Visit note: builder of wafer inspection tools

They need a pre-aligner for 300 mm wafers. Their robot lays a wafer on it; the unit centres the wafer, finds the notch, turns it to a commanded angle and hands it back. Their present units mark the backside.

**Wafers:** 300 ±0.2 mm across, 0.775 mm thick, 130 g, notch 1 mm deep. They arrive up to 1 mm off centre. Contact is allowed only within 3 mm of the rim, with at most 3 N at any one point.

**Performance:** notch within ±0.3°. 10 s a wafer; an awkward one may take 20 s. The unit must report whether it holds a wafer, and keep holding it through a power cut.

**Robot:** its fork is 100 mm wide and comes in level from the front, on the centre line. Handover can be taught 150 to 200 mm above the shelf. The fork needs 10 mm of free height under the wafer. The wafer needs 3 mm clear above and below on its way in.

**Room:** 350 wide, 440 deep and 260 mm high, including all that swings. At most 8.5 kg, as one technician swaps it.

**Shelf:** four M5 threads on 194 x 296 mm, with two 5 mm locating pins, each 10 mm inboard of one of them. The wafer's centre is midway across and 69 mm behind the front pair. They will cut one opening of up to 50 mm where we ask.

**Services:** 24 V DC at 5 A on an M12 L-coded lead, and RS-232 on a nine-way D-sub. No vacuum or compressed air. Clean air falls at 0.4 m/s; nothing that slides or rolls may sit above the wafer.

Volume is 300 a year. It is a premium product: cleanliness and reliability come before price.

We have our usual milling and turning shop, and suppliers for castings, mouldings, sheet metal, grinding, erosion, heat treatment, coatings, springs, circuit boards, optics and motion parts.

**Design reasoning**

**Holding a wafer by its rim**

The backside rule decides the layout. A vacuum chuck under the centre would be simplest, but it touches the backside and there is no vacuum. So I hold the rim with three jaws that move together, which centres the wafer as they close.

Turning sets the grip. A full turn at 360°/s with 1,800°/s² ramps takes 1.2 s. The wafer's inertia is 0.5 x 0.13 x 0.15² = 0.0015 kg m², so it needs 0.0015 x 31.4 = 0.05 N m. Three claws at 2.5 N, with friction of 0.15, hold 3 x 2.5 x 0.15 x 0.15 = 0.17 N m. That leaves 0.5 N under the 3 N limit for the springs' tolerance.

Each claw has a ledge 5 mm long that falls 0.5 mm inward, so only the wafer's edge bears on it. The claws are PEEK, milled and polished.

Could the robot lay the wafer straight into the jaws? The clamped wafer lies at 156 mm and the hub's top at 153.5, which leaves 2.5 mm for a fork that needs 10. A claw may also hide the notch, and then the wafer must rest elsewhere while the clamp shifts. So a separate lift with three claws takes it from the robot.

**Opening jaws that spin**

A motor in the hub would need slip rings or a cable that winds up. Instead the drive stands still below, and a push rod passes through the hollow spindle. Three links, 14.15 mm between pins, turn 3.75 mm of rod lift into 4.0 mm of jaw travel.

Springs close the jaws and the motor only opens them, so a power cut leaves the wafer gripped. Each jaw spring pulls 3.8 N on a wafer. Two springs under the yoke push the rod up, which takes the play out of the links and about 1.3 N off each jaw. That leaves the 2.5 N.

The rod stands on a small bearing in a yoke that does not turn. A roller under the yoke runs in the window of a hardened 440C ramp, sloped 1:4, which a lead screw moves by 15 mm. From the shut position the jaw springs load the rod with about 3 x 3.4 x 12/7.5 = 16 N. The yoke springs carry 6 N of this, so the ramp needs about 10/4 = 2.5 N before friction, against 35 N rated.

The yoke's height also shows what the jaws hold. Wafers from 299.8 to 300.2 mm stop the rod 0.61 to 0.76 mm up. A flag shades two slot sensors together only between 0.3 and 0.9 mm. Each sensor has its own slide and is set with a gauge disc in the jaws, so part tolerances drop out. Two fibre heads in the deck confirm the wafer from below.

**Turning**

The spindle runs in two 6804 bearings, preloaded by a wave spring. A solid motor on the axis would block the push rod, and a hollow direct drive costs more. A NEMA 17 stepper beside the spindle drives it by a 2 mm pitch belt, 20 to 80 teeth. Its 1,000-line encoder gives 1,000 x 4 x 4 = 16,000 counts a turn, or 0.0225° each. The same encoder without the reduction would give 0.09°, nearly a third of the tolerance.

**Two sets of claws in one circle**

The lift claws stand at 0°, 120° and 240°. The two on the left come no nearer the centre line than 67 mm, so a fork 50 mm to each side passes. Parked, their tops are at 140 mm, 3 mm under the turning clamp arms. The clamp claws' tops are at 159.5, so 10 mm for the fork asks for a wafer at 169.5 or higher, a stroke of 32.5. I take 35, which puts handover at 172 mm.

One column at the rear carries the lift, because the spindle and grip drive fill the middle. That makes a long lever: the farthest claw is 293 mm in front of the screw and 59 mm beside it. If that claw is blocked, I estimate that the motor stalls at 92 N, so the guide sees 92 x (0.293 + 0.059) = 32 N m. A size 9 guide bears 7.3 N m; a size 12 with the long runner bears 36.

Raised lift claws stand in the clamp arms' path. A vane on the spindle and gates on the controller block upward lift steps when the arms are within 8° of the claws. Unless the lift is down, the spindle gets only a crawl.

**Seeing the notch**

An infrared LED behind a lens shines down past the rim onto a line of 1,500 pixels of 5.5 µm. A 1 mm notch moves the shadow by 1/0.0055 = 180 pixels. The column stands on the base rather than on the deck. Only the fixed optics and their hood reach over the wafer.

**Making 300 a year**

This volume does not pay for moulds or dies. Blocks, plates and arms are milled from 6061-T6 and anodised; simple posts are cut from drawn bar. The base is 10 mm plate; the seats that locate the mechanism are cut from the top in one set-up, so that they agree. Four posts with turned pilots set the spindle's frame plate over it.

Spindle, rod and guide pins are turned stainless, ground where they run. Sheet covers are laser-cut 5052: 1.5 mm for the walls, 2 mm for the flat decks and 1 mm for the sensor hood. The links are PEEK and run dry on hardened pins.

I buy motors, ball guides, bearings, belt, sensors, amplifiers, display and lens. A 40 mm fan draws air in at the cover gaps and blows it out through the base, so particles leave downward. Its vents span 37 mm and use the opening we were offered.

Assembly goes upward from the base: grip drive, lift unit, then the spindle as a finished cartridge, the belt, the posts and lift arms. The clamp follows, with its stops set on a gauge disc. Sensor tower, back panel with the boards, and covers come last.

**Against the brief**

- Room: met. With open jaws the clamp sweeps a radius of 158, so 316 wide, 158 + 236 = 394 deep and 236 high, within 350 x 440 x 260.
- Mass: met on an estimate of 7.0 kg against 8.5; to be weighed.
- Shelf pattern and connectors: met, with 194 x 296 mm, M12 L-coded and nine-way D-sub. Locating pins: met. They may stand beside any two of the four screws, and no set of slots suits every pair, so the base has four round holes of 5.2 mm. Holes of 5 mm would leave no play. An m6 pin measures up to 5.012, so two holes take up 0.188 mm of error in spacing; I allow 0.1 for the shelf and 0.05 for the base. The play lets the unit turn by 0.2/174 rad = 0.07° at most. With both pins at the rear, 227 mm behind the wafer's centre, it can shift that centre by 0.3 mm, and the lift pocket has 151.65 - 151.1 = 0.55 to spare.
- Fork: met, with 172 - 159.5 = 12.5 mm under the wafer. Handover at 172 mm is within range.
- Way in: met. The wafer passes between claw tops at 175 and the hood at 183, which leaves 3.6 mm above and below.
- 1 mm off centre: met. The lift pocket flares to a radius of 151.65, and the largest wafer so placed reaches 151.1.
- Contact zone: met, at the edge only; 3 mm in, the ledges lie 0.3 mm lower. Force: 2.5 N by calculation, but with nominal springs. Jaw springs 13% strong would reach 3 N, so load limits for them and the yoke springs must be set before release; to be measured.
- Time: met by calculation. Lowering 1.4, gripping 0.4, scan 1.2, turn 1.2, guard wait 0.5, raising 1.4 and opening 0.4 make 6.5 s of the 10. A second grip adds about 6 s, which makes 12.5 of the 20.
- ±0.3°: to be tested. The encoder sits on the motor, so it does not see belt stretch. The play on the locating pins takes up to 0.07° of the tolerance.
- Wafer report: met by the flag and the fibre heads; to be tested with wafers.
- Power cut: met. In the clamp the springs keep their grip, and on the lift the screw locks itself.
- Supply: met. Drivers, fan, amplifiers and display draw about 1.4 A of the 5, and the logic little more.
- Nothing sliding or rolling above the wafer: met for all guides, bearings and the belt. Only the claws' walls stand higher, by up to 2.7 mm, beside the rim.
- Cleanliness and reliability: not shown. Particles at the wafer are to be counted, and the lives of belt, guides and dry links worked out.
- Price: not costed.

Some weak spots stay open. The lift hangs on one guide with a long lever, so the droop at its farthest claw has to be worked out. The clamp and lift rely on electronic gates to miss each other; the effect of a failed gate or sensor must be worked through first. The arms and the lift's slots have no guard of their own, so I must ask the buyer for an interlocked enclosure. The hood, and one edge of the deck, bear on the sensor tower, so nobody may lean there during a scan. The two jaw sensors need setting by hand.

design.py (build123d, millimetres) builds the pieces and their assembly, and ends with product, the parts list, where each made piece names the folder of its shop programs. Its other words: bodies: what moves as one, the first standing still; joins: how the copies of a body hold; joints: a tree, each at 0 in the pose drawn; stops: copies that meet at the end of a range; loops: pins that close a linkage; couples: gears, screws, belts and cables; springs: their two ends; cables: drawn only; order: each copy with the way it comes from, and how far; show: about six seconds of the product at work; stands: false if it is held, hung or bolted down; mounted: what a wall, door or bench holds; along: threaded on before the wire is fixed; carries: the load of its use; yearly: how many are made in a year; spec: the ratings, loads, sizes and flows of such a product; turn: leaves its place by turning; drives: what moves each axis; tools: tool points with their payload; unit: two parts of one bought reducer or screw; harnesses: wires and cables with their ends, holds and runs, cut to length. Part 1 of 5:

FILE: design.py
"""Edge-grip pre-aligner for 300 mm wafers: a three-jaw clamp on a belt-driven spindle, a three-claw lift and a CCD edge sensor."""

from functools import cache
from math import acos, atan, atan2, cos, degrees, hypot, pi, radians, sin, sqrt, tan

from build123d import *


UP, DOWN, PX, NX, PY, NY = (0, 0, 1), (0, 0, -1), (1, 0, 0), (-1, 0, 0), (0, 1, 0), (0, -1, 0)
CUT, CENTRE = Mode.SUBTRACT, [(0, 0)]
FAR = 400  # beyond every piece


def polar(radius, *angles):
    return [(radius * cos(radians(a)), radius * sin(radians(a))) for a in angles]


def grid(firsts, seconds):
    return [(a, b) for a in firsts for b in seconds]


def pair(half, middle=0):
    return middle - half, middle + half


def centred(sizes):
    return [pair(size / 2) for size in sizes]


def square(side):
    return grid(pair(side / 2), pair(side / 2))


def corners(xs, ys):
    return [(xs[0], ys[0]), (xs[1], ys[0]), (xs[1], ys[1]), (xs[0], ys[1])]


def standing(z, points=CENTRE):
    return [Pos(*p, z) for p in points]


def plan(frame, points):
    """Points of a module's frame, as the frame that carries it has them."""
    return [tuple((frame * Pos(*p)).position)[:2] for p in points]


def spots(way, level, points):
    """Places of holes and screws on the face that looks along way; points give the other two coordinates."""
    k = [abs(v) for v in way].index(1)
    return [Plane((*p[:k], level, *p[k:]), z_dir=way).location for p in points]


# ---------------------------------------------------------------- sizes

# Metric screws: pitch, clearance hole, counterbore, depth of a blind thread, cap head, button head, key
PITCH = {2: 0.4, 2.5: 0.45, 3: 0.5, 4: 0.7, 5: 0.8}
CLEARANCE = {2: 2.4, 2.5: 2.9, 3: 3.4, 4: 4.5, 5: 5.5}
COUNTERBORE = {2: 4.2, 2.5: 5, 3: 6.5, 4: 8, 5: 10}
THREAD_DEPTH = {2: 5, 2.5: 6, 3: 7, 4: 8.5}
HEAD = {2: 3.8, 2.5: 4.5, 3: 5.5, 4: 7}
BUTTON_HEAD = {3: 5.7, 4: 7.6}
KEY = {2: 1.5, 2.5: 2, 3: 2.5, 4: 3}
WASHER, SMALL_WASHER, E_CLIP = (4.3, 9, 0.8), (3.2, 7, 0.5), (2.3, 6, 0.6)  # ISO 7089 and DIN 6799; like all rings, bushes and bearings: bore, outside, width

# Fits: a pressed pin's hole is PRESS under size, a dowel's second hole SLIP over, and a shaft or spigot PLAY under
PRESS, SLIP, PLAY, GLUE_GAP = 0.02, 0.02, 0.04, 0.1
SLOT_PLAY = 0.12  # between the flanks of a groove and the rail, runner, shelf or tongue in it
EDGE, CHAMFER = 0.3, 0.5
BUSH_OVERSIZE = 0.04  # polymer bushes come over size; an H7 seat closes their bore to its nominal size, so the play comes off the shaft
DOWEL_D, DOWEL_L, DOWEL_PROUD = 3, 12, 4
STOP_PIN_D, STOP_PIN_L = 4, 20

# SEMI M1 wafer, and the height of its underside on the clamp
WAFER_R, WAFER_KG, WAFER_Z, GRAVITY = 150, 0.13, 156, 9.81

# Base; each of its four screws to the host stands between a levelling screw and a dowel hole
HALF_W, BASE_Y, BASE_T, BASE_CORNER = 112, (-78, 236), 10, 5
MOUNT_X, MOUNT_MARGIN, MOUNT_ASIDE, MOUNT_SINK = 97, 9, 10, 5.5
MOUNT_Y = (BASE_Y[0] + MOUNT_MARGIN, BASE_Y[1] - MOUNT_MARGIN)
MOUNT_HOLES, LEVELLERS, DOWEL_HOLES = (grid(pair(MOUNT_X + k * MOUNT_ASIDE), MOUNT_Y) for k in (0, 1, -1))
HOST_DOWEL_D, HOST_DOWEL_PLAY, LEVELLER_Z = 5, 0.2, 8.5  # the host's two pins may use any two of the holes, so all have play for their spacing

# The fan draws air in at the deck's and covers' gaps, and blows it down through the base and an opening in the host's shelf
FAN, FAN_W, FAN_H, FAN_SCREWS = Pos(-5, 92, BASE_T), 40, 10, square(32)
VENTS, VENT_D = polar(13, *range(0, 360, 60)), 11

# Side covers and rear box
NOSE_Y, NOSE_HALF, NOSE_ANGLE = -89, 39, 30
SHOULDER_Y = NOSE_Y + (HALF_W - NOSE_HALF) * tan(radians(NOSE_ANGLE))
BOX_Y, BACK_Y, BOX_TOP, LID_LIP = 187, 215, 156, 26
SHEET, SEAM, WINDOW_PLAY, WINDOW_R = 1.5, 0.4, 1, 1
BEND, INNER_W = 2 * SHEET, HALF_W - SHEET
LIFT_SLOT_W, LIFT_SLOT_Z = 13, 64
COVER_SCREW_Z, NOSE_SCREW_PITCH = (24, 118), 11
NOSE_SCREWS = grid(pair(NOSE_SCREW_PITCH / 2), COVER_SCREW_Z)
SIDE_POST_Y, CORNER_Y, CORNER_SIDE_SCREW = 174, 16, (11, 127)
SIDE_SCREWS = [*grid([SIDE_POST_Y], COVER_SCREW_Z), CORNER_SIDE_SCREW]

# Deck
DECK_Z, DECK_T, DECK_SEAM_Y, DECK_WINDOW_R, CLAW_WINDOW_L = 132, 2, 105, 1.5, 19
DECK_TOP, WALL_H = DECK_Z + DECK_T, DECK_Z - BASE_T
JIG_HOLES, JIG_HOLE_D = [(-87, 38), (-57, 126), (-69, 147)], CLEARANCE[4]
KNOB_COVER_W, KNOB_COVER_H, KNOB_COVER_CORNER = 40, 6, 2.5
# The knob cover's two pockets sit over steel screw heads, and a magnet in each holds it down
KNOB_ROOM, KNOB_ROOM_H, KNOB_COVER_SCREWS = 20, 4.5, polar(15, 30, 210)
MAGNET_D, MAGNET_T, MAGNET_Z = 6, 2, 1.7

# Posts and beam under the covers
BAR, FRONT_BAR, FLAT_BAR, REAR_BAR_W = 10, 20, (16, 8), 16
FLAT_FOOT, FLAT_DOWEL = [(-3, 0)], [(4.5, 0)]  # a flat post stands free, so a dowel beside its screw keeps its aim
ROUND_POST_D, ROUND_POST_THREAD, FOOT_SINK, TOP_SINK = 12, 11, 5, 4.5
FRONT_POST, FRONT_FOOT = (0, NOSE_Y + SHEET + FRONT_BAR / 2), 5.5
SIDE_POSTS = grid(pair(INNER_W - BAR / 2), [SIDE_POST_Y])
CORNER_BLOCKS, CORNER_BLOCK_Y = grid(pair(INNER_W - BAR / 2), [CORNER_Y]), (-9, 5)
REAR_POST_X, REAR_POST_Y, REAR_POST_THREAD = 99.5, BACK_Y - SHEET - BAR / 2, 5.5
REAR_POSTS = grid(pair(REAR_POST_X), [REAR_POST_Y])
BOX_SIDE_SCREWS = grid([REAR_POST_Y], (19, 146))
BACK_SCREW_X, BACK_SCREW_Z, EARTH_Z = 106, (25, 141), 100
BEAM_Y, BEAM_L, BEAM_W, BEAM_T = 103.5, 220, 25, 8
BEAM_NOTCH_X, BEAM_NOTCH_Y, BEAM_ROWS = (10, 50), 3, pair(6.5, BEAM_Y)
BEAM_POSTS = grid(pair(76), [BEAM_Y])
BEAM_SCREWS = [*grid(pair(101), BEAM_ROWS), *grid(pair(9), BEAM_ROWS[:1]), (0, BEAM_ROWS[1])]
DECK_SCREWS = [*BEAM_SCREWS, *CORNER_BLOCKS, *SIDE_POSTS]

# Miniature ball guides. Size 9 has a static moment of 7.3 N m, which bears 64 N on a clamp claw. Size 12 has the long runner:
# its 36 N m bear 100 N on the farthest lift claw, 293 before the screw and 59 beside it, both moments added
RAIL = {9: (9, 6.5, 20, 3, 3.5), 12: (12, 8, 25, 3, 4.5)}  # width, height, hole pitch, screw, counterbore depth
RUNNER = {9: (20, 28.9, 10, 2), 12: (27, 45.4, 13, 3)}  # width, length, top, underside
RUNNER_BODY, CAP_STEP = {9: 18.9, 12: 32.4}, 0.25  # the steel between the end caps, which carry the wipers
RUNNER_THREADS = {9: (grid(pair(5), pair(7.5)), 3, 3), 12: (square(20), 3, 3.5)}
JAW_GUIDE, GRIP_GUIDE, LIFT_GUIDE = (9, 34), (9, 55), (12, 85)  # size, and the rail's length
RAIL_HOLES = {guide: [(RAIL[guide[0]][2] * (k - (count - 1) / 2), 0) for k in range(count)]
              for guide, count in ((JAW_GUIDE, 2), (GRIP_GUIDE, 3), (LIFT_GUIDE, 4))}
TRACK_W, TRACK_DROP = 1.2, 1.6
GROOVE_DEPTH = 1  # each rail lies in a groove, whose flank lines it up

# Steppers with NEMA 17 and NEMA 11 faces
MOTOR_PILOT, MOTOR_PILOT_H, MOTOR_SEAT, MOTOR_BELL, MOTOR_STACK, SHAFT_INSIDE = 22, 2, 22.05, 8, 16, 20
MOTOR_THREADS = {42: (square(31), 3, 4.5), 28: (square(23), 2.5, 3.5)}
GRIP_CASE, LIFT_CASE, TURN_CASE = (28, 32), (42, 22), (42, 52)  # width and length; the turn motor's ends in its encoder
SHAFT_D, SHAFT_FLAT, TURN_SHAFT_L, TURN_FLAT_L = 5, 0.5, 20, 17
SOCKET_H, SOCKET_FIRST, SOCKET_PITCH, SOCKET_SIZE = 6, 5, 16, (16, 7)
PH_DEPTH, PH_T, PH_W = 4.6, 4.8, {4: 10, 5: 12, 6: 14}  # the room for a JST PH plug, by its pins

# Slot sensors and their flags
SENSOR_W, SENSOR_T, SENSOR_H, SENSOR_GAP = 13.4, 6, 12, 6
SENSOR_FOOT, SENSOR_FOOT_END, SENSOR_HOLES, FLAG_T, FLAG_W = 3, 10, grid(pair(4), [7]), 1, 6
FLAG_LAP = 0.6  # a flag cuts its beam only this far before the end of its stroke
SENSOR_BEYOND = FLAG_W / 2 - FLAG_LAP

# The spindle's frame; x of DRIVE points at the motor
DRIVE_ANGLE = 310
DRIVE = Rot(0, 0, DRIVE_ANGLE)
FRAME_Z, FRAME_T, FRAME_R, FRAME_FILLET = 98, 8, 54, 6.5
FORK_HALF, FORK_GAP, FORK_ROOT, FORK_END = 33, 44, 37, 83
FRAME_TOP = FRAME_Z + FRAME_T
FRAME_POSTS, PILOT_D, PILOT_L = polar(46, 60, 135, 225, 300), 8, 1.5  # the posts' ends centre the frame plate over the base

# Spindle, on two 6804 with C3 clearance. The upper one is pressed and locates it; a wave spring preloads the pair by the lower one's
# sliding outer ring, and the M20 x 1 nut clamps both inner rings
MAIN_BEARING, PRELOAD_SPRING, NUT_PITCH = (20, 32, 7), (26.5, 31.5, 2), 1
SEAT_D, HOUSING_SEAT, SLIDING_D, SLIDING_SEAT, SEAT_LEAD = 20.01, 31.99, 19.99, 32.01, 1  # k5 and M7 above, g5 and H7 below
HOUSING_Z, HOUSING_TOP, HOUSING_D, HOUSING_BORE, HOUSING_FLANGE = 72, 112, 40, 29, 60
HOUSING_SCREWS, HOUSING_SINK = polar(25, 45, 135, 225, 315), 2
SPINDLE_Z, SPINDLE_FLANGE_Z, SPINDLE_TOP = 65.5, 124, 131
SPINDLE_BORE, SPINDLE_FLANGE_D, SPIGOT_D, ABUTMENT_D = 9, 52, 32, 23.5
THREAD_END, THREAD_CHAMFER, RELIEF_W, THREAD_RELIEF_D, SEAT_RELIEF_D = 70.5, 0.7, 2, 18.4, 19.4
NUT_Z, NUT_D, NUT_FLATS, NUT_COLLAR, NUT_SCREW_Z = 66, 36, 32, 1, 2.5
NUT_PAD_D, NUT_PAD_L = 2.4, 2  # passes the core of the set screw's thread
LOWER_SEAT_Z, UPPER_SEAT_Z = THREAD_END + RELIEF_W, HOUSING_TOP - MAIN_BEARING[2]
SEATS = [(SEAT_RELIEF_D / 2, LOWER_SEAT_Z), *grid([SLIDING_D / 2], (LOWER_SEAT_Z + SEAT_LEAD, UPPER_SEAT_Z - SEAT_LEAD)),
         *grid([SEAT_D / 2], (UPPER_SEAT_Z, HOUSING_TOP - RELIEF_W))]

# Belt drive, 2GT
BELT_PITCH, BELT_W, BELT_CENTRES, BIG_TEETH, SMALL_TEETH = 2, 6, 62, 80, 20
BELT_TEETH, BELT_BACK, BELT_CORD, TOOTH_R, TOOTH_SINK = 115, 0.63, 0.254, 0.5, 0.2
BELT_LEAVES = degrees(acos((BIG_TEETH - SMALL_TEETH) * BELT_PITCH / 2 / pi / BELT_CENTRES))
GAP_DEPTH, GAP_ROOT, GAP_R, GAP_FLARE = 0.76, 0.96, 0.56, 10
FIRST_GAP = {BIG_TEETH: 4, SMALL_TEETH: 9}  # degrees
PULLEY_Z, PULLEY_FLANGE_T, PULLEY_BORE, PULLEY_FLANGE_D = 115, 1, 26, 55
PULLEY_H = SPINDLE_FLANGE_Z - PULLEY_Z
PULLEY_HUB_D, PULLEY_HUB_L = 16, 6
MOTOR_PLATE_T, MOTOR_CLAMPS, TENSION_TRAVEL, BELT_PULL = 2.5, grid(pair(9), pair(27.5)), 5, 32  # the pull of both strands, in N
TURN_MOTOR = DRIVE * Pos(BELT_CENTRES, 0, FRAME_TOP)
TURN_RAMP = 1800  # degrees/s2 at most: the wafer then needs 0.05 N m of the 0.15 N m or more that the claws hold

# Clamp arms and claws; x of each of JAWS runs out along an arm
JAW_ANGLES = (30, 150, 270)
JAWS = [Rot(0, 0, a) for a in JAW_ANGLES]
ARM_Z, ARM_W, ARM_H, ARM_PAD, ARM_SEAT = 143, 12, 8, 10, 6
ARM_RISE, ARM_STEP, ARM_END = 129, 140, 151
CLAW_NOSE, CLAW_END, CLAW_NOSE_Z, CLAW_HEEL, CLAW_CORNER, CLAW_PLAY = 135, 154, 155, 4.5, 2.5, 0.1
LEDGE, LEDGE_FALL, CLAW_WALL, LEAD_IN_H, LEAD_IN_ANGLE = 5, 0.5, 1.5, 2, 30
LEAD_IN, LEDGE_ANGLE = LEAD_IN_H * tan(radians(LEAD_IN_ANGLE)), degrees(atan(LEDGE_FALL / LEDGE))
CLAW_TOP = WAFER_Z + CLAW_WALL + LEAD_IN_H
SHUT_R = WAFER_R - 1  # empty jaws close past the rim, so that they grip the smallest wafer with the push rod up to 0.6 too high
CLAW_SCREWS, CLAW_SCREW_Z = grid([143], pair(2.7)), 152.5  # inside the rim's track on the ledge

# Hub cap
HUB_R, HUB_Z, HUB_WALL, HUB_CLEAR, HUB_CHAMFER, HUB_SLOT_W = 59, 135, 2, 0.5, 0.8, 14
HUB_TOP = ARM_Z + ARM_H + HUB_CLEAR + HUB_WALL
BETWEEN_JAWS = [a + 60 for a in JAW_ANGLES]
HUB_SCREWS, HUB_SINK, HUB_BOSS_D = polar(31, *BETWEEN_JAWS), 7, 10

# Rotary base and the arms' roots
ROTOR_Z, ROTOR_TOP, ROTOR_R = 129, HUB_Z + GROOVE_DEPTH, 55
FLANGE_SCREWS, FLANGE_SINK, PULLEY_SCREWS = polar(21.5, *BETWEEN_JAWS), 1.5, polar(19, *JAW_ANGLES)
JAW_RAIL_X, JAW_RUNNER_X, JAW_TRAVEL = 37.5, 35, 4
ARM_ROOT, ARM_ROOT_W, ARM_FILLET, ARM_SINK = 25, 24, 2.2, 2.5
ARM_CHANNEL_X, ARM_CHANNEL_H = pair(RUNNER[9][1] / 2 + 0.55, JAW_RUNNER_X), HUB_Z + RUNNER[9][2] - ARM_Z
EAR_X, EAR_Y, EAR_END = (38.5, 44.5), 15, 18.5
STOP_PIN, STOP_SCREW_L, STOP_NUT = (33.5, -EAR_Y), 12, (3, 5.5, 1.5)
LIMIT_PIN = (EAR_X[1] + JAW_TRAVEL + 2, 12)

# Closing springs, 3.8 N each on a wafer: 2.5 N grip it, and 1.3 N keep the link loaded against the yoke springs.
# A hook's eye passes the pin's head, and bears on the far side of its neck
SPRING_D, SPRING_WIRE, SPRING_FREE, SPRING_COILS = 4.5, 0.5, 19, 20
SPRING_PINS, SPRING_Z = grid((17, sum(EAR_X) / 2), [EAR_Y]), (ROTOR_TOP + ARM_Z) / 2
NECK_D, NECK_W, SPRING_PIN_HEAD, SPRING_PIN_FLATS = 2, 2, (3.2, 1.5), 4
SPRING_PIN_M, SPRING_PIN_SHANK, SPRING_PIN_RELIEF, SPRING_PIN_SEAT = 3, 5.5, (2.3, 1.1), ROTOR_TOP - SPRING_Z
HOOK_X = [x + side * (NECK_D + SPRING_WIRE) / 2 for side, (x, _) in zip((-1, 1), SPRING_PINS)]
SPRING_FITTED = HOOK_X[1] - HOOK_X[0]

# Links and push rod
LINK_IN, LINK_OUT, LINK_T, LINK_W = (10, 135), (17.5, 147), 3, 6
LINK_L = hypot(LINK_OUT[0] - LINK_IN[0], LINK_OUT[1] - LINK_IN[1])
LINK_ANGLE = degrees(atan2(LINK_OUT[1] - LINK_IN[1], LINK_OUT[0] - LINK_IN[0]))
CLEVIS_W, CLEVIS_GAP, ARM_CLEVIS_L, HEAD_CLEVIS_L, ROD_HEAD_FILLET = 8, 3.2, 9, 8, 7
PIN_D, LINK_PIN_L, LINK_PIN_HEAD, CLIP_GROOVE = 3, 10, (5, 1), (CLEVIS_W + 0.1, E_CLIP[2] + 0.05)  # the groove's place and width
LINK_PIN_D = PIN_D - PLAY
ROD_D, ROD_Z, ROD_TOP, ROD_JOURNAL_L = 8, 54, 134, 8
ROD_BUSH = (ROD_D, 10, 8)
ROD_FLOAT = 0.3  # of its journal in the yoke's bearing, for the spindle's offset from the yoke

# Grip drive; x of GRIP points at its motor
GRIP = Rot(0, 0, 130)
GRIP_STROKE, SCREW_LEAD, GRIP_SCREW_D, GRIP_SCREW_L, GRIP_AXIS_Z = 15, 2, 5, 41, 36
GRIP_RELEASE = 4  # frees the rim by 0.4; the lift takes the wafer before the ledges slide further under it
GRIP_RAIL_X, GRIP_RUNNER_X, GRIP_RAIL_Z = 2.5, 10, BASE_T - GROOVE_DEPTH
CARRIAGE_X, CARRIAGE_W, CARRIAGE_H, CARRIAGE_T, CARRIAGE_SINK = (-23, 47), 24, 27, 6, 2.5
CARRIAGE_Z = GRIP_RAIL_Z + RUNNER[9][2]
GRIP_STOPS, GRIP_STOP_Z = [(CARRIAGE_X[1] + STOP_PIN_D / 2, 0), (CARRIAGE_X[0] - GRIP_STROKE - STOP_PIN_D / 2, 0)], 4
GRIP_NUT_BODY, GRIP_NUT_FLANGE, GRIP_NUT_SCREWS, NUT_FLOAT = (8, 8), (18, 3), grid([0], pair(6.5)), 0.3
GRIP_FLAG_X, GRIP_FLAG_TAIL, GRIP_FLAG_DROP, GRIP_FLAG_SCREWS, GRIP_SENSOR_Y = -19, 8, 7.5, grid([0], pair(4)), -20
GRIP_SENSORS = [GRIP * Pos(GRIP_FLAG_X - s, GRIP_SENSOR_Y, BASE_T) * Rot(0, 0, 90) for s in (-SENSOR_BEYOND, GRIP_STROKE + SENSOR_BEYOND)]
GRIP_MOTOR_X, GRIP_MOTOR_SINK, GRIP_BRACKET_T, GRIP_BRACKET_W, GRIP_BRACKET_H = 64, 3, 8, 32, 42
GRIP_FEET, GRIP_DOWELS = (grid([-GRIP_BRACKET_T / 2], pair(y)) for y in (6, 12.5))
GRIP_BRACKET = GRIP * Pos(GRIP_MOTOR_X, 0, BASE_T)
GRIP_MOTOR = GRIP * Pos(GRIP_MOTOR_X, 0, GRIP_AXIS_Z) * Rot(0, -90, 0)

# Ramp, roller and yoke
ROLLER, ROLLER_Z, ROD_BEARING, ROD_BEARING_LIP = (3, 7, 3), 33, (6, 13, 5), 11
RAMP_SLOPE, RAMP_PLAY, RAMP_T, RAMP_RIM, RAMP_CORNER, RAMP_FILLET = 0.25, 0.25, 6, 2, 3, 1.5
ROD_STROKE = GRIP_STROKE * RAMP_SLOPE
RAMP_X, RAMP_Z, RAMP_EAR, RAMP_SCREWS = (-15, 30), CARRIAGE_Z + CARRIAGE_T, 3, [(-12, 0), (27, 0)]
RAMP_ENDS = pair((GRIP_STROKE + ROLLER[1]) / 2 + 1, GRIP_STROKE / 2)
RAMP_TRACK = [(x, ROLLER_Z - RAMP_Z - ROLLER[1] / 2 * hypot(1, RAMP_SLOPE) + x * RAMP_SLOPE) for x in RAMP_ENDS]
RAMP_ROOF = ROLLER_Z - RAMP_Z + ROLLER[1] / 2 + ROD_STROKE + RAMP_PLAY
RAMP_WINDOW = [(*corner, RAMP_CORNER) for corner in RAMP_TRACK + grid(RAMP_ENDS[::-1], [RAMP_ROOF])]
YOKE_Z, YOKE_W, YOKE_L, YOKE_CORNER, YOKE_ROOM = 43, 18, 52, 4, 9.5
YOKE_FORK, YOKE_GAP = (10, 14), RAMP_T + 1
ROLLER_SPACER = (ROLLER[0] + SLIP, 4.2, (YOKE_GAP - ROLLER[2] - PLAY) / 2)
RETAINER_L, RETAINER_T, RETAINER_SINK, RETAINER_SCREWS = 29, 3, 2, grid([0], pair(10.5))

# The first pin guides the yoke. The second only keeps it from turning, and is relieved in its bush for errors of pitch and lean
YOKE_PINS, YOKE_BUSH, YOKE_PLAY, YOKE_RELIEF = grid([0], pair(19)), (6, 8, 10), 0.05, 0.3
YOKE_PIN_H, YOKE_PIN_FOOT = 50, (5, 9.5)

# Two matched springs of 3 N seat the yoke square on the push rod's shoulder, so that it follows the jaws, and take the play out of the links.
# Each bears on the flange of a bush, and so keeps that bush in the yoke
YOKE_BUSH_FLANGE = (12, 1)
YOKE_SPRING_TOP = YOKE_Z - YOKE_BUSH_FLANGE[1]
YOKE_SPRING_D, YOKE_SPRING_WIRE, YOKE_SPRING_FREE, YOKE_SPRING_COILS, YOKE_SPRING_FITTED = 8, 0.6, 48, 14, YOKE_SPRING_TOP - BASE_T

# The yoke's flag shades both jaw sensors only on a gripped wafer, with the rod 0.6 to 0.8 up: open or stuck jaws free the lower beam,
# and empty jaws the upper one. Each sensor is set by itself to switch with a gauge disc in the jaws
GAUGE_DISCS = (300.6, 299)
ROD_ON_GAUGES = [round(LINK_OUT[1] - LINK_IN[1] - sqrt(LINK_L ** 2 - (LINK_OUT[0] - LINK_IN[0] + d / 2 - SHUT_R) ** 2), 1) for d in GAUGE_DISCS]
JAW_FLAG_Y, JAW_FLAG_Z, JAW_BLADE_Y, JAW_BLADE_Z = (-26, 14), 47, (-32.5, -19), (34, 46)
JAW_FLAG_SCREWS, JAW_FLAG_THREAD = grid(pair(10.5), [0]), 5
JAW_SENSOR_AT, JAW_SENSOR_Z = ((YOKE_W + FLAG_T) / 2, -40), [edge + rise for edge, rise in zip(JAW_BLADE_Z, ROD_ON_GAUGES)]
JAW_SENSORS = [GRIP * Plane((*JAW_SENSOR_AT, z), across, PY).location for z, across in zip(JAW_SENSOR_Z, (PX, NX))]

# Each jaw sensor sits on a slide, whose tongue runs in the post's groove. A setting screw in its ear stands on a lug of the post
# and moves it 0.5 a turn, SLIDE_SETTING each way; a screw from behind the post then clamps it
SLIDE_X, SLIDE_Y, SLIDE_T, SLIDE_TONGUE = (-7, 15), (-SENSOR_T / 2, SENSOR_FOOT_END), 8, 5
SLIDE_EAR_X, SLIDE_CLAMP, SLIDE_SETTING, SLIDE_GROOVE_L = 8.5, [(0, 2)], 1.5, 35
SETTING_SCREW_X, SETTING_SCREW_L, LUG_H, LUG_FILLET = 12, 20, 5, 2.2
LUGS = [(side * SETTING_SCREW_X, z - side * sum(SLIDE_Y) / 2 - SETTING_SCREW_L / 2 - BASE_T) for side, z in zip((1, -1), JAW_SENSOR_Z)]
JAW_POST, JAW_POST_TOP = GRIP * Pos(*JAW_SENSOR_AT, BASE_T) * Pos(0, -SLIDE_T - FLAT_BAR[1] / 2), 55

# Lift arms and claws; x of each of LIFTERS runs out along an arm, the last through the deck
LIFTER_ANGLES = (0, 240, 120)
LIFTERS = [Rot(0, 0, a) for a in LIFTER_ANGLES]
LIFT_ARM_T, LIFT_ARM_Z, LIFT_ARM_H, LIFT_ARM_TOP, LIFT_ARM_IN, LIFT_ARM_FILLET = 8, 67, 10, 131, 141, 4
LIFT_KNEES, REAR_KNEE = (109, 102), 148  # where the lower and the upper edge start to rise at 45 degrees
LIFT_HEEL, LIFT_LEDGE_Z, LIFT_CLAW_TOP, POCKET_R = (150, 3), 137, 140, WAFER_R + 0.5
LIFT_CLAW_SCREW, LIFT_CLAW_GRIP = [(144.5, 0)], 2.5

# Home vane, on the spindle's foot: a blade shades the sensor while the clamp arms are within 8 degrees of the lift claws, which they meet at 4
VANE_R, VANE_HUB_D, VANE_W, VANE_H = 36, 21, 10, 25
VANE_ANGLES = [DRIVE_ANGLE + 180 + a - LIFTER_ANGLES[0] for a in JAW_ANGLES]
VANE_SCREWS, HOME_SENSOR = polar(7.2, *VANE_ANGLES), Pos(-VANE_R, 0, 0) * Rot(180, 0, 0)

# Lift carrier
CARRIER_Z, CARRIER_T, CARRIER_R, CARRIER_FILLET = 58, 10, (58, 76), 3.5
PAD_END, PAD_W, LIFT_ARM_SCREWS = 83, 18, [(63, 0), (78, 0)]
TAIL_ROOT, TAIL_X, TAIL_Y, CARRIER_SCREWS = (30, 55), (-11.5, 20), (-50, -9), grid((-7, 15), (-26, -15))
CARRIER_DOWELS = grid((-7.5, 16), [-20.5])

# The lift's drive; LIFT stands on its screw
LIFT = Pos(-16, 163)
LIFT_STROKE, OVERTRAVEL, LIFT_SCREW_D, BUMPER = 35, 1, 8, (6, 3)
LIFT_POST_X, LIFT_POST_Y, LIFT_POST_TOP = (-43, -33), (-40, 21), 126
LIFT_POST_MID, LIFT_SEAT_X = sum(LIFT_POST_X) / 2, LIFT_POST_X[1] - GROOVE_DEPTH
LIFT_FEET, LIFT_DOWELS = (grid([LIFT_POST_MID], ys) for ys in ((-26, 7), (-35, 16)))
SHELF_Z, SHELF_T, SHELF_SINK, PLATE_CORNER = 35.5, 6, 3.5, 2
SHELF_TOP, RAIL_END_GAP = SHELF_Z + SHELF_T, 1  # the rail is cut to length within 0.5, so both its ends stand free
SHELF_SCREWS, SHELF_DOWEL = (grid(ys, [SHELF_Z + SHELF_T / 2]) for ys in (pair(8), [0]))
LIFT_RAIL_Z = SHELF_TOP + RAIL_END_GAP + LIFT_GUIDE[1] / 2
LIFT_MOTOR = LIFT * Pos(0, 0, SHELF_Z) * Rot(0, 0, 180)
SLIDER_X, SLIDER_T, SLIDER_W, SLIDER_SINK, SLIDER_SETBACK, SLIDER_LIP = LIFT_SEAT_X + RUNNER[12][2], 8, 35, 3, 3, 2
SLIDER_Z = (SHELF_TOP + BUMPER[1] + OVERTRAVEL, LIFT_POST_TOP - BUMPER[1] - OVERTRAVEL - LIFT_STROKE)
SLIDER_MID, SLIDER_SEAT = LIFT_RAIL_Z - LIFT_STROKE / 2, (CARRIER_Z + CARRIER_T, 74)
LIFT_NUT_BODY, LIFT_NUT_FLANGE, LIFT_NUT_SCREWS = (10.2, 10), (22, 3.5), polar(8, 45, 135, 225, 315)
LIFT_FLAG_X, LIFT_FLAG_Y, LIFT_FLAG_Z, LIFT_FLAG_SCREWS = (-25.5, 5), -31, sum(SLIDER_SEAT) / 2, grid((-15, 1), [0])
LIFT_RAIL = Plane((LIFT_SEAT_X, 0, LIFT_RAIL_Z), UP, PX).location
LIFT_RUNNER = Plane((LIFT_SEAT_X, 0, SLIDER_MID), UP, PX).location
LIFT_SENSORS = [Plane((LIFT_POST_X[1], LIFT_FLAG_Y - FLAG_T / 2, LIFT_FLAG_Z + s), PY, PX).location for s in (-SENSOR_BEYOND, LIFT_STROKE + SENSOR_BEYOND)]
SLOT_SENSORS = [*GRIP_SENSORS, *(LIFT * s for s in LIFT_SENSORS), DRIVE * Pos(0, 0, FRAME_Z) * HOME_SENSOR, *JAW_SENSORS]

# Dowels in the post line head plate and motor shelf up. The motor's bearings alone take the screw's thrust: its g6 journal slides
# in the 685, with a gap to its shoulder and to the knob, and ends under the knob's slot
HEAD_X, HEAD_W, HEAD_SINK, HEAD_RELIEF_X = (-44, 18), 40, 3.5, (LIFT_SEAT_X - 0.5, SLIDER_X + 0.5)
HEAD_SCREWS, HEAD_DOWELS = (grid([-39], pair(y)) for y in (7, 16))
END_BEARING, END_BALL_D, END_SEAT, END_LIP, END_JOURNAL = (5, 11, 5), 1.6, 10.99, 9.5, 4.99
SHOULDER_GAP, KNOB_GAP = 2, 0.5
KNOB_Z, KNOB_D, KNOB_H, KNOB_SCREW_Z, KNOB_SEAT, KNOB_SLOT_W = DECK_Z + KNOB_GAP, 15, 5.5, 2.2, 4, 2
LIFT_SCREW_TOP = KNOB_Z + KNOB_SEAT - KNOB_GAP
LIFT_JOURNAL_L = LIFT_SCREW_TOP - DECK_Z + END_BEARING[2] + SHOULDER_GAP

# Sensor tower; TOWER stands on the light beam, at the wafer's rim, with x outward
TOWER = Rot(0, 0, 76) * Pos(WAFER_R, 0)
HOOD_X, HOOD_HALF, HOOD_TOP, HOOD_T, HOOD_BEND = (-41, 43), 31, 236, 1, 2
VISOR_X, VISOR_Z, THROAT_X, THROAT_Z = -27, 183, 14, 193
COLUMN_X, COLUMN_FOOT_X, COLUMN_EDGE, COLUMN_REBATE, COLUMN_TOP, OPTICS_HALF = (16, 24), 32, 21, 1, 176, 14
COLUMN_SCREWS = grid((-10, 0, 10), [159])
RECEIVER_X, RECEIVER_Z, RECEIVER_H, RECEIVER_LIP_X, RECEIVER_LIP_T = -34, 116, 17.5, (-3, 18), 3
CHEEK_Y, CHEEK_H = (20, 28), 20
OPENING_STEPS_X, OPENING_RIGHT = (-5, 4), -29  # where the deck's opening widens, on the right and on the left

# Inside the tower
COLUMN_FEET, COLUMN_DOWELS = grid([COLUMN_X[1]], (-6, 20)), [(20, 1), (28, 13)]
RECEIVER_SCREWS, RECEIVER_SINK = grid(pair(9), [126]), 6
CHEEK_SCREWS, CHEEK_THREAD = grid([sum(CHEEK_Y) / 2], pair(5, DECK_Z - CHEEK_H / 2)), 10
CABLE_GROOVE_Y, CABLE_GROOVE_W, CABLE_GROOVE_L, DECK_TONGUE_Y, HOOD_STEP_Y = 17.5, 6.5, 70, 12, -6
BRACKET_Z, BRACKET_T, BRACKET_FOOT_H = (152, 224), 10, 16
LIGHT_SCREWS, HOOD_SCREWS = (grid(pair(8), zs) for zs in ([205], (175, 217)))
LIGHT_Z, LIGHT_TOP, LIGHT_BORE, LIGHT_CORNERS = 187, 229, 16, square(21)[::3]
LENS_D, LENS_T, LENS_R, APERTURE = 18, 4.4, 18, (12, 4)
BACK_FOCUS, LED_DIE_H = 32.4, 0.6  # from the lens's flat face at 850 nm, and from the LED's board
LENS_SEAT = LIGHT_TOP - LIGHT_Z - (LED_DIE_H + BACK_FOCUS)
FILTER_D, FILTER_T, SLIT = 16, 1, (13, 4.2)
LENS_BORE, FILTER_SEAT = LENS_D + GLUE_GAP, FILTER_D + GLUE_GAP
CCD_ROOM, CCD_ROOM_X, CCD_ROOM_W, CCD_SCREWS = 6, (-31, 11), 17, grid((-29, 4), pair(11.2))
CCD_BOARD_X, CCD_SOCKET, LED_BOARD_END, LED_SOCKET = (-51, 14), (-42.5, -9.5), -26, (12, -21)

# Units in the right cover, and fibre heads in the deck
DISPLAY = Plane((HALF_W, 128, 52), PY, PX).location
DISPLAY_SIZE, DISPLAY_CORNER, DISPLAY_BEZEL, DISPLAY_H = (72, 48), 5, 4.5, 10.5
DISPLAY_KEYS, DISPLAY_KEY_W = plan(Pos(19, -8), polar(6, 0, 90, 180, 270)), 5
DISPLAY_BODY, DISPLAY_SCREWS, DISPLAY_THREAD, DISPLAY_SOCKET_X = (54, 38, 24), grid(pair(32), pair(16)), 4, 15
AMP_Y, AMP_Z, AMP_L, AMP_W, AMP_H, AMP_PITCH, AMP_WINDOW = 42, 49, 81, 10, 31, 10.5, (83, 23)
DIN_RAIL = Plane((88, AMP_Y, 42), PY, PX).location  # on the face of its lips
DIN_W, DIN_H, DIN_BACK, DIN_T, DIN_L, DIN_SCREWS = 35, 7.5, 27, 1, 40, grid([0], pair(12.5))  # EN 60715 top-hat rail
DIN_FOOT, DIN_HOOK, END_STOP, AMP_POST_TOP = 3, 1.5, (44, 8, 10), 62
AMPLIFIERS = [DIN_RAIL * Pos(0, y) for y in pair(AMP_PITCH / 2, AMP_Z - DIN_RAIL.position.Z)]
AMP_POST = Pos(DIN_RAIL.position.X - DIN_H - FLAT_BAR[1] / 2, AMP_Y, BASE_T) * Rot(0, 0, -90)
FIBRES = [Pos(104, -38) * Rot(0, 0, -90), Pos(-101, -7) * Rot(0, 0, 180)]
FIBRE_L, FIBRE_T, FIBRE_H = 17, 4, 29  # the long-range head: the wafer is 22 away in the clamp and 38 on the raised lift
FIBRE_SCREWS, FIBRE_POSTS = grid(pair(4.5), [120]), [f * Pos(0, -(FIBRE_T + FLAT_BAR[1]) / 2, BASE_T) for f in FIBRES]

# Back panel; y of BACK is the height, and z points into the machine
BACK = Pos(0, BACK_Y, 0) * Rot(90, 0, 0)
BOARD_T, BOARD_CORNER, STANDOFF_D, STANDOFF_H = 1.6, 1.5, 4.2, 8
CONTROLLER_AT, CONTROLLER_SIZE, CONTROLLER_HOLES = (21, 106), (136, 84), grid((-63.5, 0, 63.5), pair(37.5))
DRIVERS_AT, DRIVER_SIZE, DRIVER_HOLES = grid((-61, 0, 61), [38]), (56, 44), grid(pair(24), pair(18))
STANDOFFS = plan(Pos(*CONTROLLER_AT), CONTROLLER_HOLES) + [p for at in DRIVERS_AT for p in plan(Pos(*at), DRIVER_HOLES)]
SERIAL_AT, SERIAL_CUTOUT, SERIAL_POSTS = (-71, 122), (18.4, 10), grid(pair(12.5), [0])  # IEC 60807-3 D-sub, nine pins
SERIAL_PITCH, SERIAL_ROWS, SERIAL_DEPTH, SERIAL_THREAD, JACK_THREAD = 2.77, pair(1.42), 7, 4.5, 5.5
POWER_AT, POWER_DEPTH, POWER_PIN_R, POWER_NUT = (-71, 92), 10, 2.5, (16, 19, 3)  # IEC 61076-2-111 M12 plug, with an M16 body
POWER_PLUG_D, POWER_PLUG_Z = 12, (-14, -4)
POWER_PINS = dict(zip("12345", polar(POWER_PIN_R, 72, 0, 288, 216, 144)))  # L-coded: 1 is +24 V, 3 is 0 V, 2 and 4 stay free, and 5 is the earth contact
LED_BOARD = TOWER * Pos(0, 0, LIGHT_TOP + BOARD_T) * Rot(180, 0, 0)

# Saddles for cable ties, by the wires that they hold; x of each runs along the wires
SADDLE, SADDLE_FLOOR, BONDING_SCREW = (14, 9, 6), 2, (-88, 176)
BASE_SADDLES = {name: Pos(x, y, BASE_T) * Rot(0, 0, angle) for name, (x, y, angle) in {
    "grip rear": (-72, 160, 70), "grip front": (-93, 82, 90), "lift": (12, 146, 90),
    "turn rear": (92, 155, 90), "turn middle": (96, 85, 90), "turn front": (94, 15, 80),
    "encoder rear": (62, 115, 90), "encoder front": (62, 55, 90),
    "sensors rear": (68, 166, 65), "sensors middle": (40, 90, 90), "sensors front": (51, 38, 90), "fan lead": (25, 136, 90),
    "fibres right": (35, -58, 15), "fibres left": (-45, -54, 160)}.items()}
POST_SADDLE = Plane((LIFT_POST_X[0], -11, 88), PY, NX).location
BRACKET_SADDLE = Plane((COLUMN_FOOT_X, OPTICS_HALF, 188), UP, PY).location
SADDLES = {**BASE_SADDLES, "post": LIFT * POST_SADDLE, "bracket": TOWER * BRACKET_SADDLE}

# Signals, in the order of their plugs' pins
AXES, DRIVER_SIGNALS, PHASES = ("GRIP", "LIFT", "TURN"), ("STEP", "DIR", "EN", "IREF", "FAULT"), ("A1", "A2", "B1", "B2")
SPINDLE_SENSORS = ("shut", "open", "home", "loose", "empty")
CCD_NETS, ENCODER_NETS = ("+5V", "GND", "VIDEO", "MCLK", "ICG", "SH", "GND"), ("+5V", "GND", "ENC_A", "ENC_B", "GND")


# ---------------------------------------------------------------- features

def outline(points, plane=Plane.XY):
    """A sketch through corners (a, b) or (a, b, radius)."""
    with BuildSketch(plane) as sketch:
        Polygon(*[p[:2] for p in points], align=None)
        for a, b, radius in (p for p in points if len(p) == 3):
            fillet(sketch.vertices().sort_by_distance((a, b, 0))[0], radius)
    return sketch.sketch


def slab(points, z0, z1, mode=Mode.ADD):
    extrude(outline(points, Plane.XY.offset(z0)), z1 - z0, dir=UP, mode=mode)


def profile(points, width, mode=Mode.ADD):
    """An outline in x and z, extruded evenly to both sides."""
    extrude(outline(points, Plane.XZ.offset(width / 2)), width, dir=PY, mode=mode)


def turned(points, mode=Mode.ADD):
    revolve(outline(points, Plane.XZ), Axis.Z, mode=mode)


def block(xs, ys, zs, radius=0, mode=Mode.ADD):
    slab([(*c, radius) if radius else c for c in corners(xs, ys)], *zs, mode)


def disc(d, z0, z1, points=CENTRE, mode=Mode.ADD):
    with Locations(*[(*p, (z0 + z1) / 2) for p in points]):
        Cylinder(d / 2, z1 - z0, mode=mode)


def hexagon(flats, z0, z1, mode=Mode.ADD):
    slab(polar(flats / 2 / cos(pi / 6), *range(0, 360, 60)), z0, z1, mode)


def drill(places, d, depth):
    with Locations(*places):
        Cylinder(d / 2, depth, align=(Align.CENTER, Align.CENTER, Align.MAX), mode=CUT)


def tap(places, m, depth=None):
    """A blind thread, with the tap drill three pitches deeper."""
    depth = depth or THREAD_DEPTH[m]
    drill(places, m, depth)
    drill(places, m - PITCH[m], depth + 3 * PITCH[m])


def screw_holes(places, m, depth, sink=0):
    drill(places, CLEARANCE[m], depth)
    if sink:
        drill(places, COUNTERBORE[m], sink)


def window(places, length, width, depth, radius=None):
    """A pocket or opening with corners of this radius, or else with round ends."""
    with BuildSketch(*[Plane(p) for p in places]) as sketch:
        if radius:
            RectangleRounded(length, width, radius)
        else:
            SlotOverall(length, width)
    extrude(sketch.sketch, -depth, mode=CUT)


def flanks(width):
    """A rail or runner is pushed against the first flank of its groove while it is screwed down; the second stands clear"""
    return -width / 2, width / 2 + SLOT_PLAY


def rail_groove(place, guide):
    """The groove for a rail whose middle stands at place; its round ends lie beyond the rail's."""
    size, length = guide
    datum, clear = flanks(RAIL[size][0])
    window([place * Pos(0, (datum + clear) / 2, GROOVE_DEPTH)], length + clear - datum, clear - datum, GROOVE_DEPTH)


def ream(places, fit=SLIP, depth=DOWEL_PROUD):
    """Blind holes for dowels that go in so deep."""
    drill(places, DOWEL_D + fit, depth + 1)
    drill(places, DOWEL_D - 0.2, depth + 2)


def dowel_holes(points):
    ream(spots(DOWN, 0, points))


def round_corners(part, points, radius):
    """Rounds the upright edges that stand at these points."""
    fillet([e for e in part.edges().filter_by(Axis.Z) if any(hypot(e.center().X - x, e.center().Y - y) < 0.01 for x, y in points)], radius)


def fold(middle, way, length):
    """The bend by which the hood's top, at z = 0, turns down on the side that looks along way."""
    with BuildSketch(Plane((*middle, -HOOD_BEND), way, Vector(way).cross(Vector(UP))).offset(-length / 2)) as sketch:
        Circle(HOOD_BEND)
        Circle(HOOD_T, mode=CUT)
        Rectangle(HOOD_BEND, HOOD_BEND, align=Align.MIN, mode=Mode.INTERSECT)
    extrude(sketch.sketch, length)


def above(level, points):
    """Points on an upright face, with their heights counted from level."""
    return [(p[0], p[1] - level, *p[2:]) for p in points]


# ---------------------------------------------------------------- base and posts

def under_flat_posts(points):
    return [p for post in (*FIBRE_POSTS, AMP_POST, JAW_POST) for p in plan(post, points)]


def foot_dowels():
    return [*plan(GRIP_BRACKET, GRIP_DOWELS), *plan(LIFT, LIFT_DOWELS), *plan(TOWER, COLUMN_DOWELS), *under_flat_posts(FLAT_DOWEL)]


def post_feet():
    return [(0, FRONT_POST[1] + FRONT_FOOT), *SIDE_POSTS, *REAR_POSTS, *BEAM_POSTS, *under_flat_posts(FLAT_FOOT)]


def make_base_plate():
    feet = [*plan(DRIVE, FRAME_POSTS), *plan(GRIP_BRACKET, GRIP_FEET), *plan(LIFT, LIFT_FEET), *plan(TOWER, COLUMN_FEET), *post_feet()]
    with BuildPart() as part:
        block(pair(HALF_W), BASE_Y, (0, BASE_T))
        chamfer(part.edges().filter_by(Axis.Z), BASE_CORNER)
        screw_holes(spots(UP, BASE_T, MOUNT_HOLES), 5, BASE_T, MOUNT_SINK)
        drill(spots(UP, BASE_T, LEVELLERS), 5, BASE_T)
        drill(spots(UP, BASE_T, DOWEL_HOLES), HOST_DOWEL_D + HOST_DOWEL_PLAY, BASE_T)
        # Seats of the posts, the grip drive, the wiring and the fan
        screw_holes(spots(DOWN, 0, feet), 4, BASE_T, FOOT_SINK)
        drill(spots(UP, BASE_T, plan(DRIVE, FRAME_POSTS)), PILOT_D, PILOT_L + EDGE)
        rail_groove(GRIP * Pos(GRIP_RAIL_X, 0, GRIP_RAIL_Z), GRIP_GUIDE)
        drill(spots(UP, BASE_T, plan(GRIP * Pos(GRIP_RAIL_X, 0), RAIL_HOLES[GRIP_GUIDE])), 3, BASE_T)
        tap([s * p for s in GRIP_SENSORS for p in spots(UP, 0, SENSOR_HOLES)], 2.5)
        drill(spots(UP, BASE_T, plan(GRIP, YOKE_PINS)), YOKE_PIN_FOOT[0] - PRESS, BASE_T)
        drill(spots(UP, BASE_T, plan(GRIP, GRIP_STOPS)), STOP_PIN_D - PRESS, BASE_T)
        drill(spots(UP, BASE_T, foot_dowels()), DOWEL_D - PRESS, BASE_T)
        tap(BASE_SADDLES.values(), 3)
        drill(spots(UP, BASE_T, [BONDING_SCREW]), 4, BASE_T)
        tap(spots(UP, BASE_T, plan(FAN, FAN_SCREWS)), 3)
        drill(spots(UP, BASE_T, plan(FAN, VENTS)), VENT_D, BASE_T)
    return part.part


def make_frame_post():
    height, body, pilot = FRAME_Z - BASE_T, ROUND_POST_D / 2, (PILOT_D - PLAY) / 2
    foot = [(0, -PILOT_L), (pilot - EDGE, -PILOT_L), (pilot, EDGE - PILOT_L), (pilot, 0), (body - EDGE, 0), (body, EDGE)]
    with BuildPart() as part:
        turned(foot + [(r, height - z) for r, z in reversed(foot)])
        tap(spots(DOWN, -PILOT_L, CENTRE) + spots(UP, height + PILOT_L, CENTRE), 4, ROUND_POST_THREAD)
    return part.part


def make_beam_post():
    height = WALL_H - BEAM_T
    with BuildPart() as part:
        disc(ROUND_POST_D, 0, height)
        chamfer(part.edges().filter_by(GeomType.CIRCLE), CHAMFER)
        tap(spots(DOWN, 0, CENTRE) + spots(UP, height, CENTRE), 4, ROUND_POST_THREAD)
    return part.part


def make_front_post():
    with BuildPart() as part:
        block(pair(FRONT_BAR / 2), pair(FRONT_BAR / 2), (0, WALL_H))
        tap(spots(DOWN, 0, [(0, FRONT_FOOT)]), 4)
        tap(spots(NY, -FRONT_BAR / 2, above(BASE_T, NOSE_SCREWS)), 3)
    return part.part


def make_side_post():
    with BuildPart() as part:
        block(pair(BAR / 2), pair(BAR / 2), (0, WALL_H))
        tap(spots(DOWN, 0, CENTRE), 4)
        tap(spots(UP, WALL_H, CENTRE), 3)
        drill(spots(PX, BAR / 2, above(BASE_T, grid([0], COVER_SCREW_Z))), 3, BAR)
    return part.part


def rear_post(side):
    out, height, back_x = INNER_W - REAR_POST_X, BOX_TOP - SHEET - BASE_T, BACK_SCREW_X - REAR_POST_X
    with BuildPart() as part:
        block((out - REAR_BAR_W, out), pair(BAR / 2), (0, height))
        tap(spots(DOWN, 0, CENTRE), 4)
        tap(spots(UP, height, CENTRE) + spots(PX, out, [(0, z - BASE_T) for _, z in BOX_SIDE_SCREWS]), 3, REAR_POST_THREAD)
        drill(spots(PY, BAR / 2, above(BASE_T, grid([back_x], BACK_SCREW_Z))), 3, BAR)
        if side > 0:
            drill(spots(PY, BAR / 2, [(back_x, EARTH_Z - BASE_T)]), 4, BAR)
        else:
            mirror(about=Plane.YZ, mode=Mode.REPLACE)
    return part.part


def make_right_rear_post():
    return rear_post(1)


def make_left_rear_post():
    return rear_post(-1)


def flat_post(top, m, screws):
    width, thick = FLAT_BAR
    with BuildPart() as part:
        block(pair(width / 2), pair(thick / 2), (0, top - BASE_T))
        tap(spots(DOWN, 0, FLAT_FOOT), 4)
        dowel_holes(FLAT_DOWEL)
        drill(spots(PY, thick / 2, above(BASE_T, screws)), m, thick)
    return part.part


def make_fibre_post():
    return flat_post(DECK_Z, 2.5, FIBRE_SCREWS)


def make_amplifier_post():
    return flat_post(AMP_POST_TOP, 4, plan(Pos(0, DIN_RAIL.position.Z), DIN_SCREWS))

def make_jaw_sensor_post():
    """A groove for the sensors' slides, with a slot for each one's clamp screw and a lug under its setting screw"""
    (width, thick), height = FLAT_BAR, JAW_POST_TOP - BASE_T
    right, left = ([(side * x, *rest) for x, *rest in (
        (width / 2, 0), (width / 2, z - LUG_H, LUG_FILLET), (SLIDE_X[1], z - LUG_H), (SLIDE_X[1], z), (width / 2, z, LUG_FILLET), (width / 2, height))]
        for side, (_, z) in zip((1, -1), LUGS))
    slots = [JAW_POST.inverse() * sensor * p * Rot(0, 0, 90) for sensor in JAW_SENSORS for p in standing(-SLIDE_T, SLIDE_CLAMP)]
    with BuildPart() as part:
        profile(right + left[::-1], thick)
        window([Plane((0, thick / 2, height), UP, PY).location], 2 * SLIDE_GROOVE_L, SLIDE_TONGUE, GROOVE_DEPTH + EDGE)
        window(slots, CLEARANCE[3] + 2 * SLIDE_SETTING, CLEARANCE[3], thick)
        tap(spots(DOWN, 0, FLAT_FOOT), 4)
        dowel_holes(FLAT_DOWEL)
    return part.part


def make_sensor_slide():
    """The sensor stands on z = 0; the ear reaches back beside the post"""
    thick = FLAT_BAR[1]
    with BuildPart() as part:
        block(SLIDE_X, SLIDE_Y, (-SLIDE_T, 0))
        block(pair((SLIDE_TONGUE - SLOT_PLAY) / 2), SLIDE_Y, (-SLIDE_T - GROOVE_DEPTH, -SLIDE_T))
        block((SLIDE_EAR_X, SLIDE_X[1]), SLIDE_Y, (-SLIDE_T - thick, -SLIDE_T))
        drill(spots(UP, 0, SENSOR_HOLES), 2.5, SLIDE_T)
        drill(spots(UP, 0, SLIDE_CLAMP), 3, SLIDE_T + GROOVE_DEPTH)
        drill(spots(PY, SLIDE_Y[1], [(SETTING_SCREW_X, -SLIDE_T - thick / 2)]), 3, SLIDE_Y[1] - SLIDE_Y[0])
    return part.part


def make_corner_block():  # joins a side cover to the deck
    side_y, side_z = CORNER_SIDE_SCREW
    with BuildPart() as part:
        block(pair(BAR / 2), CORNER_BLOCK_Y, (-BAR, 0))
        drill(spots(UP, 0, CENTRE) + spots(PX, BAR / 2, [(side_y - CORNER_Y, side_z - DECK_Z)]), 3, BAR)
    return part.part


def make_deck_beam():
    own = Pos(0, -BEAM_Y)
    with BuildPart() as part:
        block(pair(BEAM_L / 2), pair(BEAM_W / 2), (-BEAM_T, 0))
        block(BEAM_NOTCH_X, (BEAM_NOTCH_Y, BEAM_W), (-BEAM_T, 0), mode=CUT)  # clears the receiver
        screw_holes(spots(UP, 0, plan(own, BEAM_POSTS)), 4, BEAM_T, TOP_SINK)
        drill(spots(UP, 0, plan(own, BEAM_SCREWS)), 3, BEAM_T)
    return part.part


# ---------------------------------------------------------------- covers

def body_outline(rear):
    return [(-NOSE_HALF, NOSE_Y, BEND), (NOSE_HALF, NOSE_Y, BEND), (HALF_W, SHOULDER_Y, BEND),
            (HALF_W, rear), (-HALF_W, rear), (-HALF_W, SHOULDER_Y, BEND)]


def side_cover(side, lifter):
    """One half of the wall, with its screw holes and the slot for a lift arm."""
    with BuildSketch() as section:
        outside = add(outline(body_outline(BACK_Y)))
        offset(outside, -SHEET, mode=CUT)
        add(outline(corners((side * SEAM / 2, side * FAR), (-FAR, BOX_Y - SEAM))), mode=Mode.INTERSECT)
    extrude(section.sketch, WALL_H, dir=UP)
    slab(plan(lifter, corners((0, FAR), pair(LIFT_SLOT_W / 2))), LIFT_SLOT_Z - BASE_T, WALL_H, CUT)
    screw_holes(spots(NY, NOSE_Y, above(BASE_T, NOSE_SCREWS)), 3, SHEET)
    screw_holes(spots((side, 0, 0), side * HALF_W, above(BASE_T, SIDE_SCREWS)), 3, SHEET)


def make_left_cover():
    with BuildPart() as part:
        side_cover(-1, LIFTERS[1])
    return part.part


def make_right_cover():
    display = Pos(0, 0, -BASE_T) * DISPLAY
    with BuildPart() as part:
        side_cover(1, LIFTERS[0])
        window([Plane((HALF_W, AMP_Y, AMP_Z - BASE_T), PY, PX).location], *AMP_WINDOW, SHEET, WINDOW_R)
        window([display], DISPLAY_BODY[0] + WINDOW_PLAY, DISPLAY_BODY[1] + WINDOW_PLAY, SHEET, WINDOW_R)
        screw_holes([display * p for p in spots(UP, 0, DISPLAY_SCREWS)], 3, SHEET)
    return part.part


def tower_opening():
    """The deck's opening for the receiver and the column. A tongue shuts it behind the column, as far as the light's cable"""
    front, right, back = RECEIVER_X - WINDOW_PLAY, -OPTICS_HALF - WINDOW_PLAY, COLUMN_FOOT_X + WINDOW_PLAY
    (right_step, left_step), (left, far_left) = OPENING_STEPS_X, CHEEK_Y
    return [(front, right), (right_step, right), (right_step, OPENING_RIGHT), (back, OPENING_RIGHT), (back, DECK_TONGUE_Y),
            (FAR, DECK_TONGUE_Y), (FAR, far_left), (left_step, far_left), (left_step, left), (front, left)]
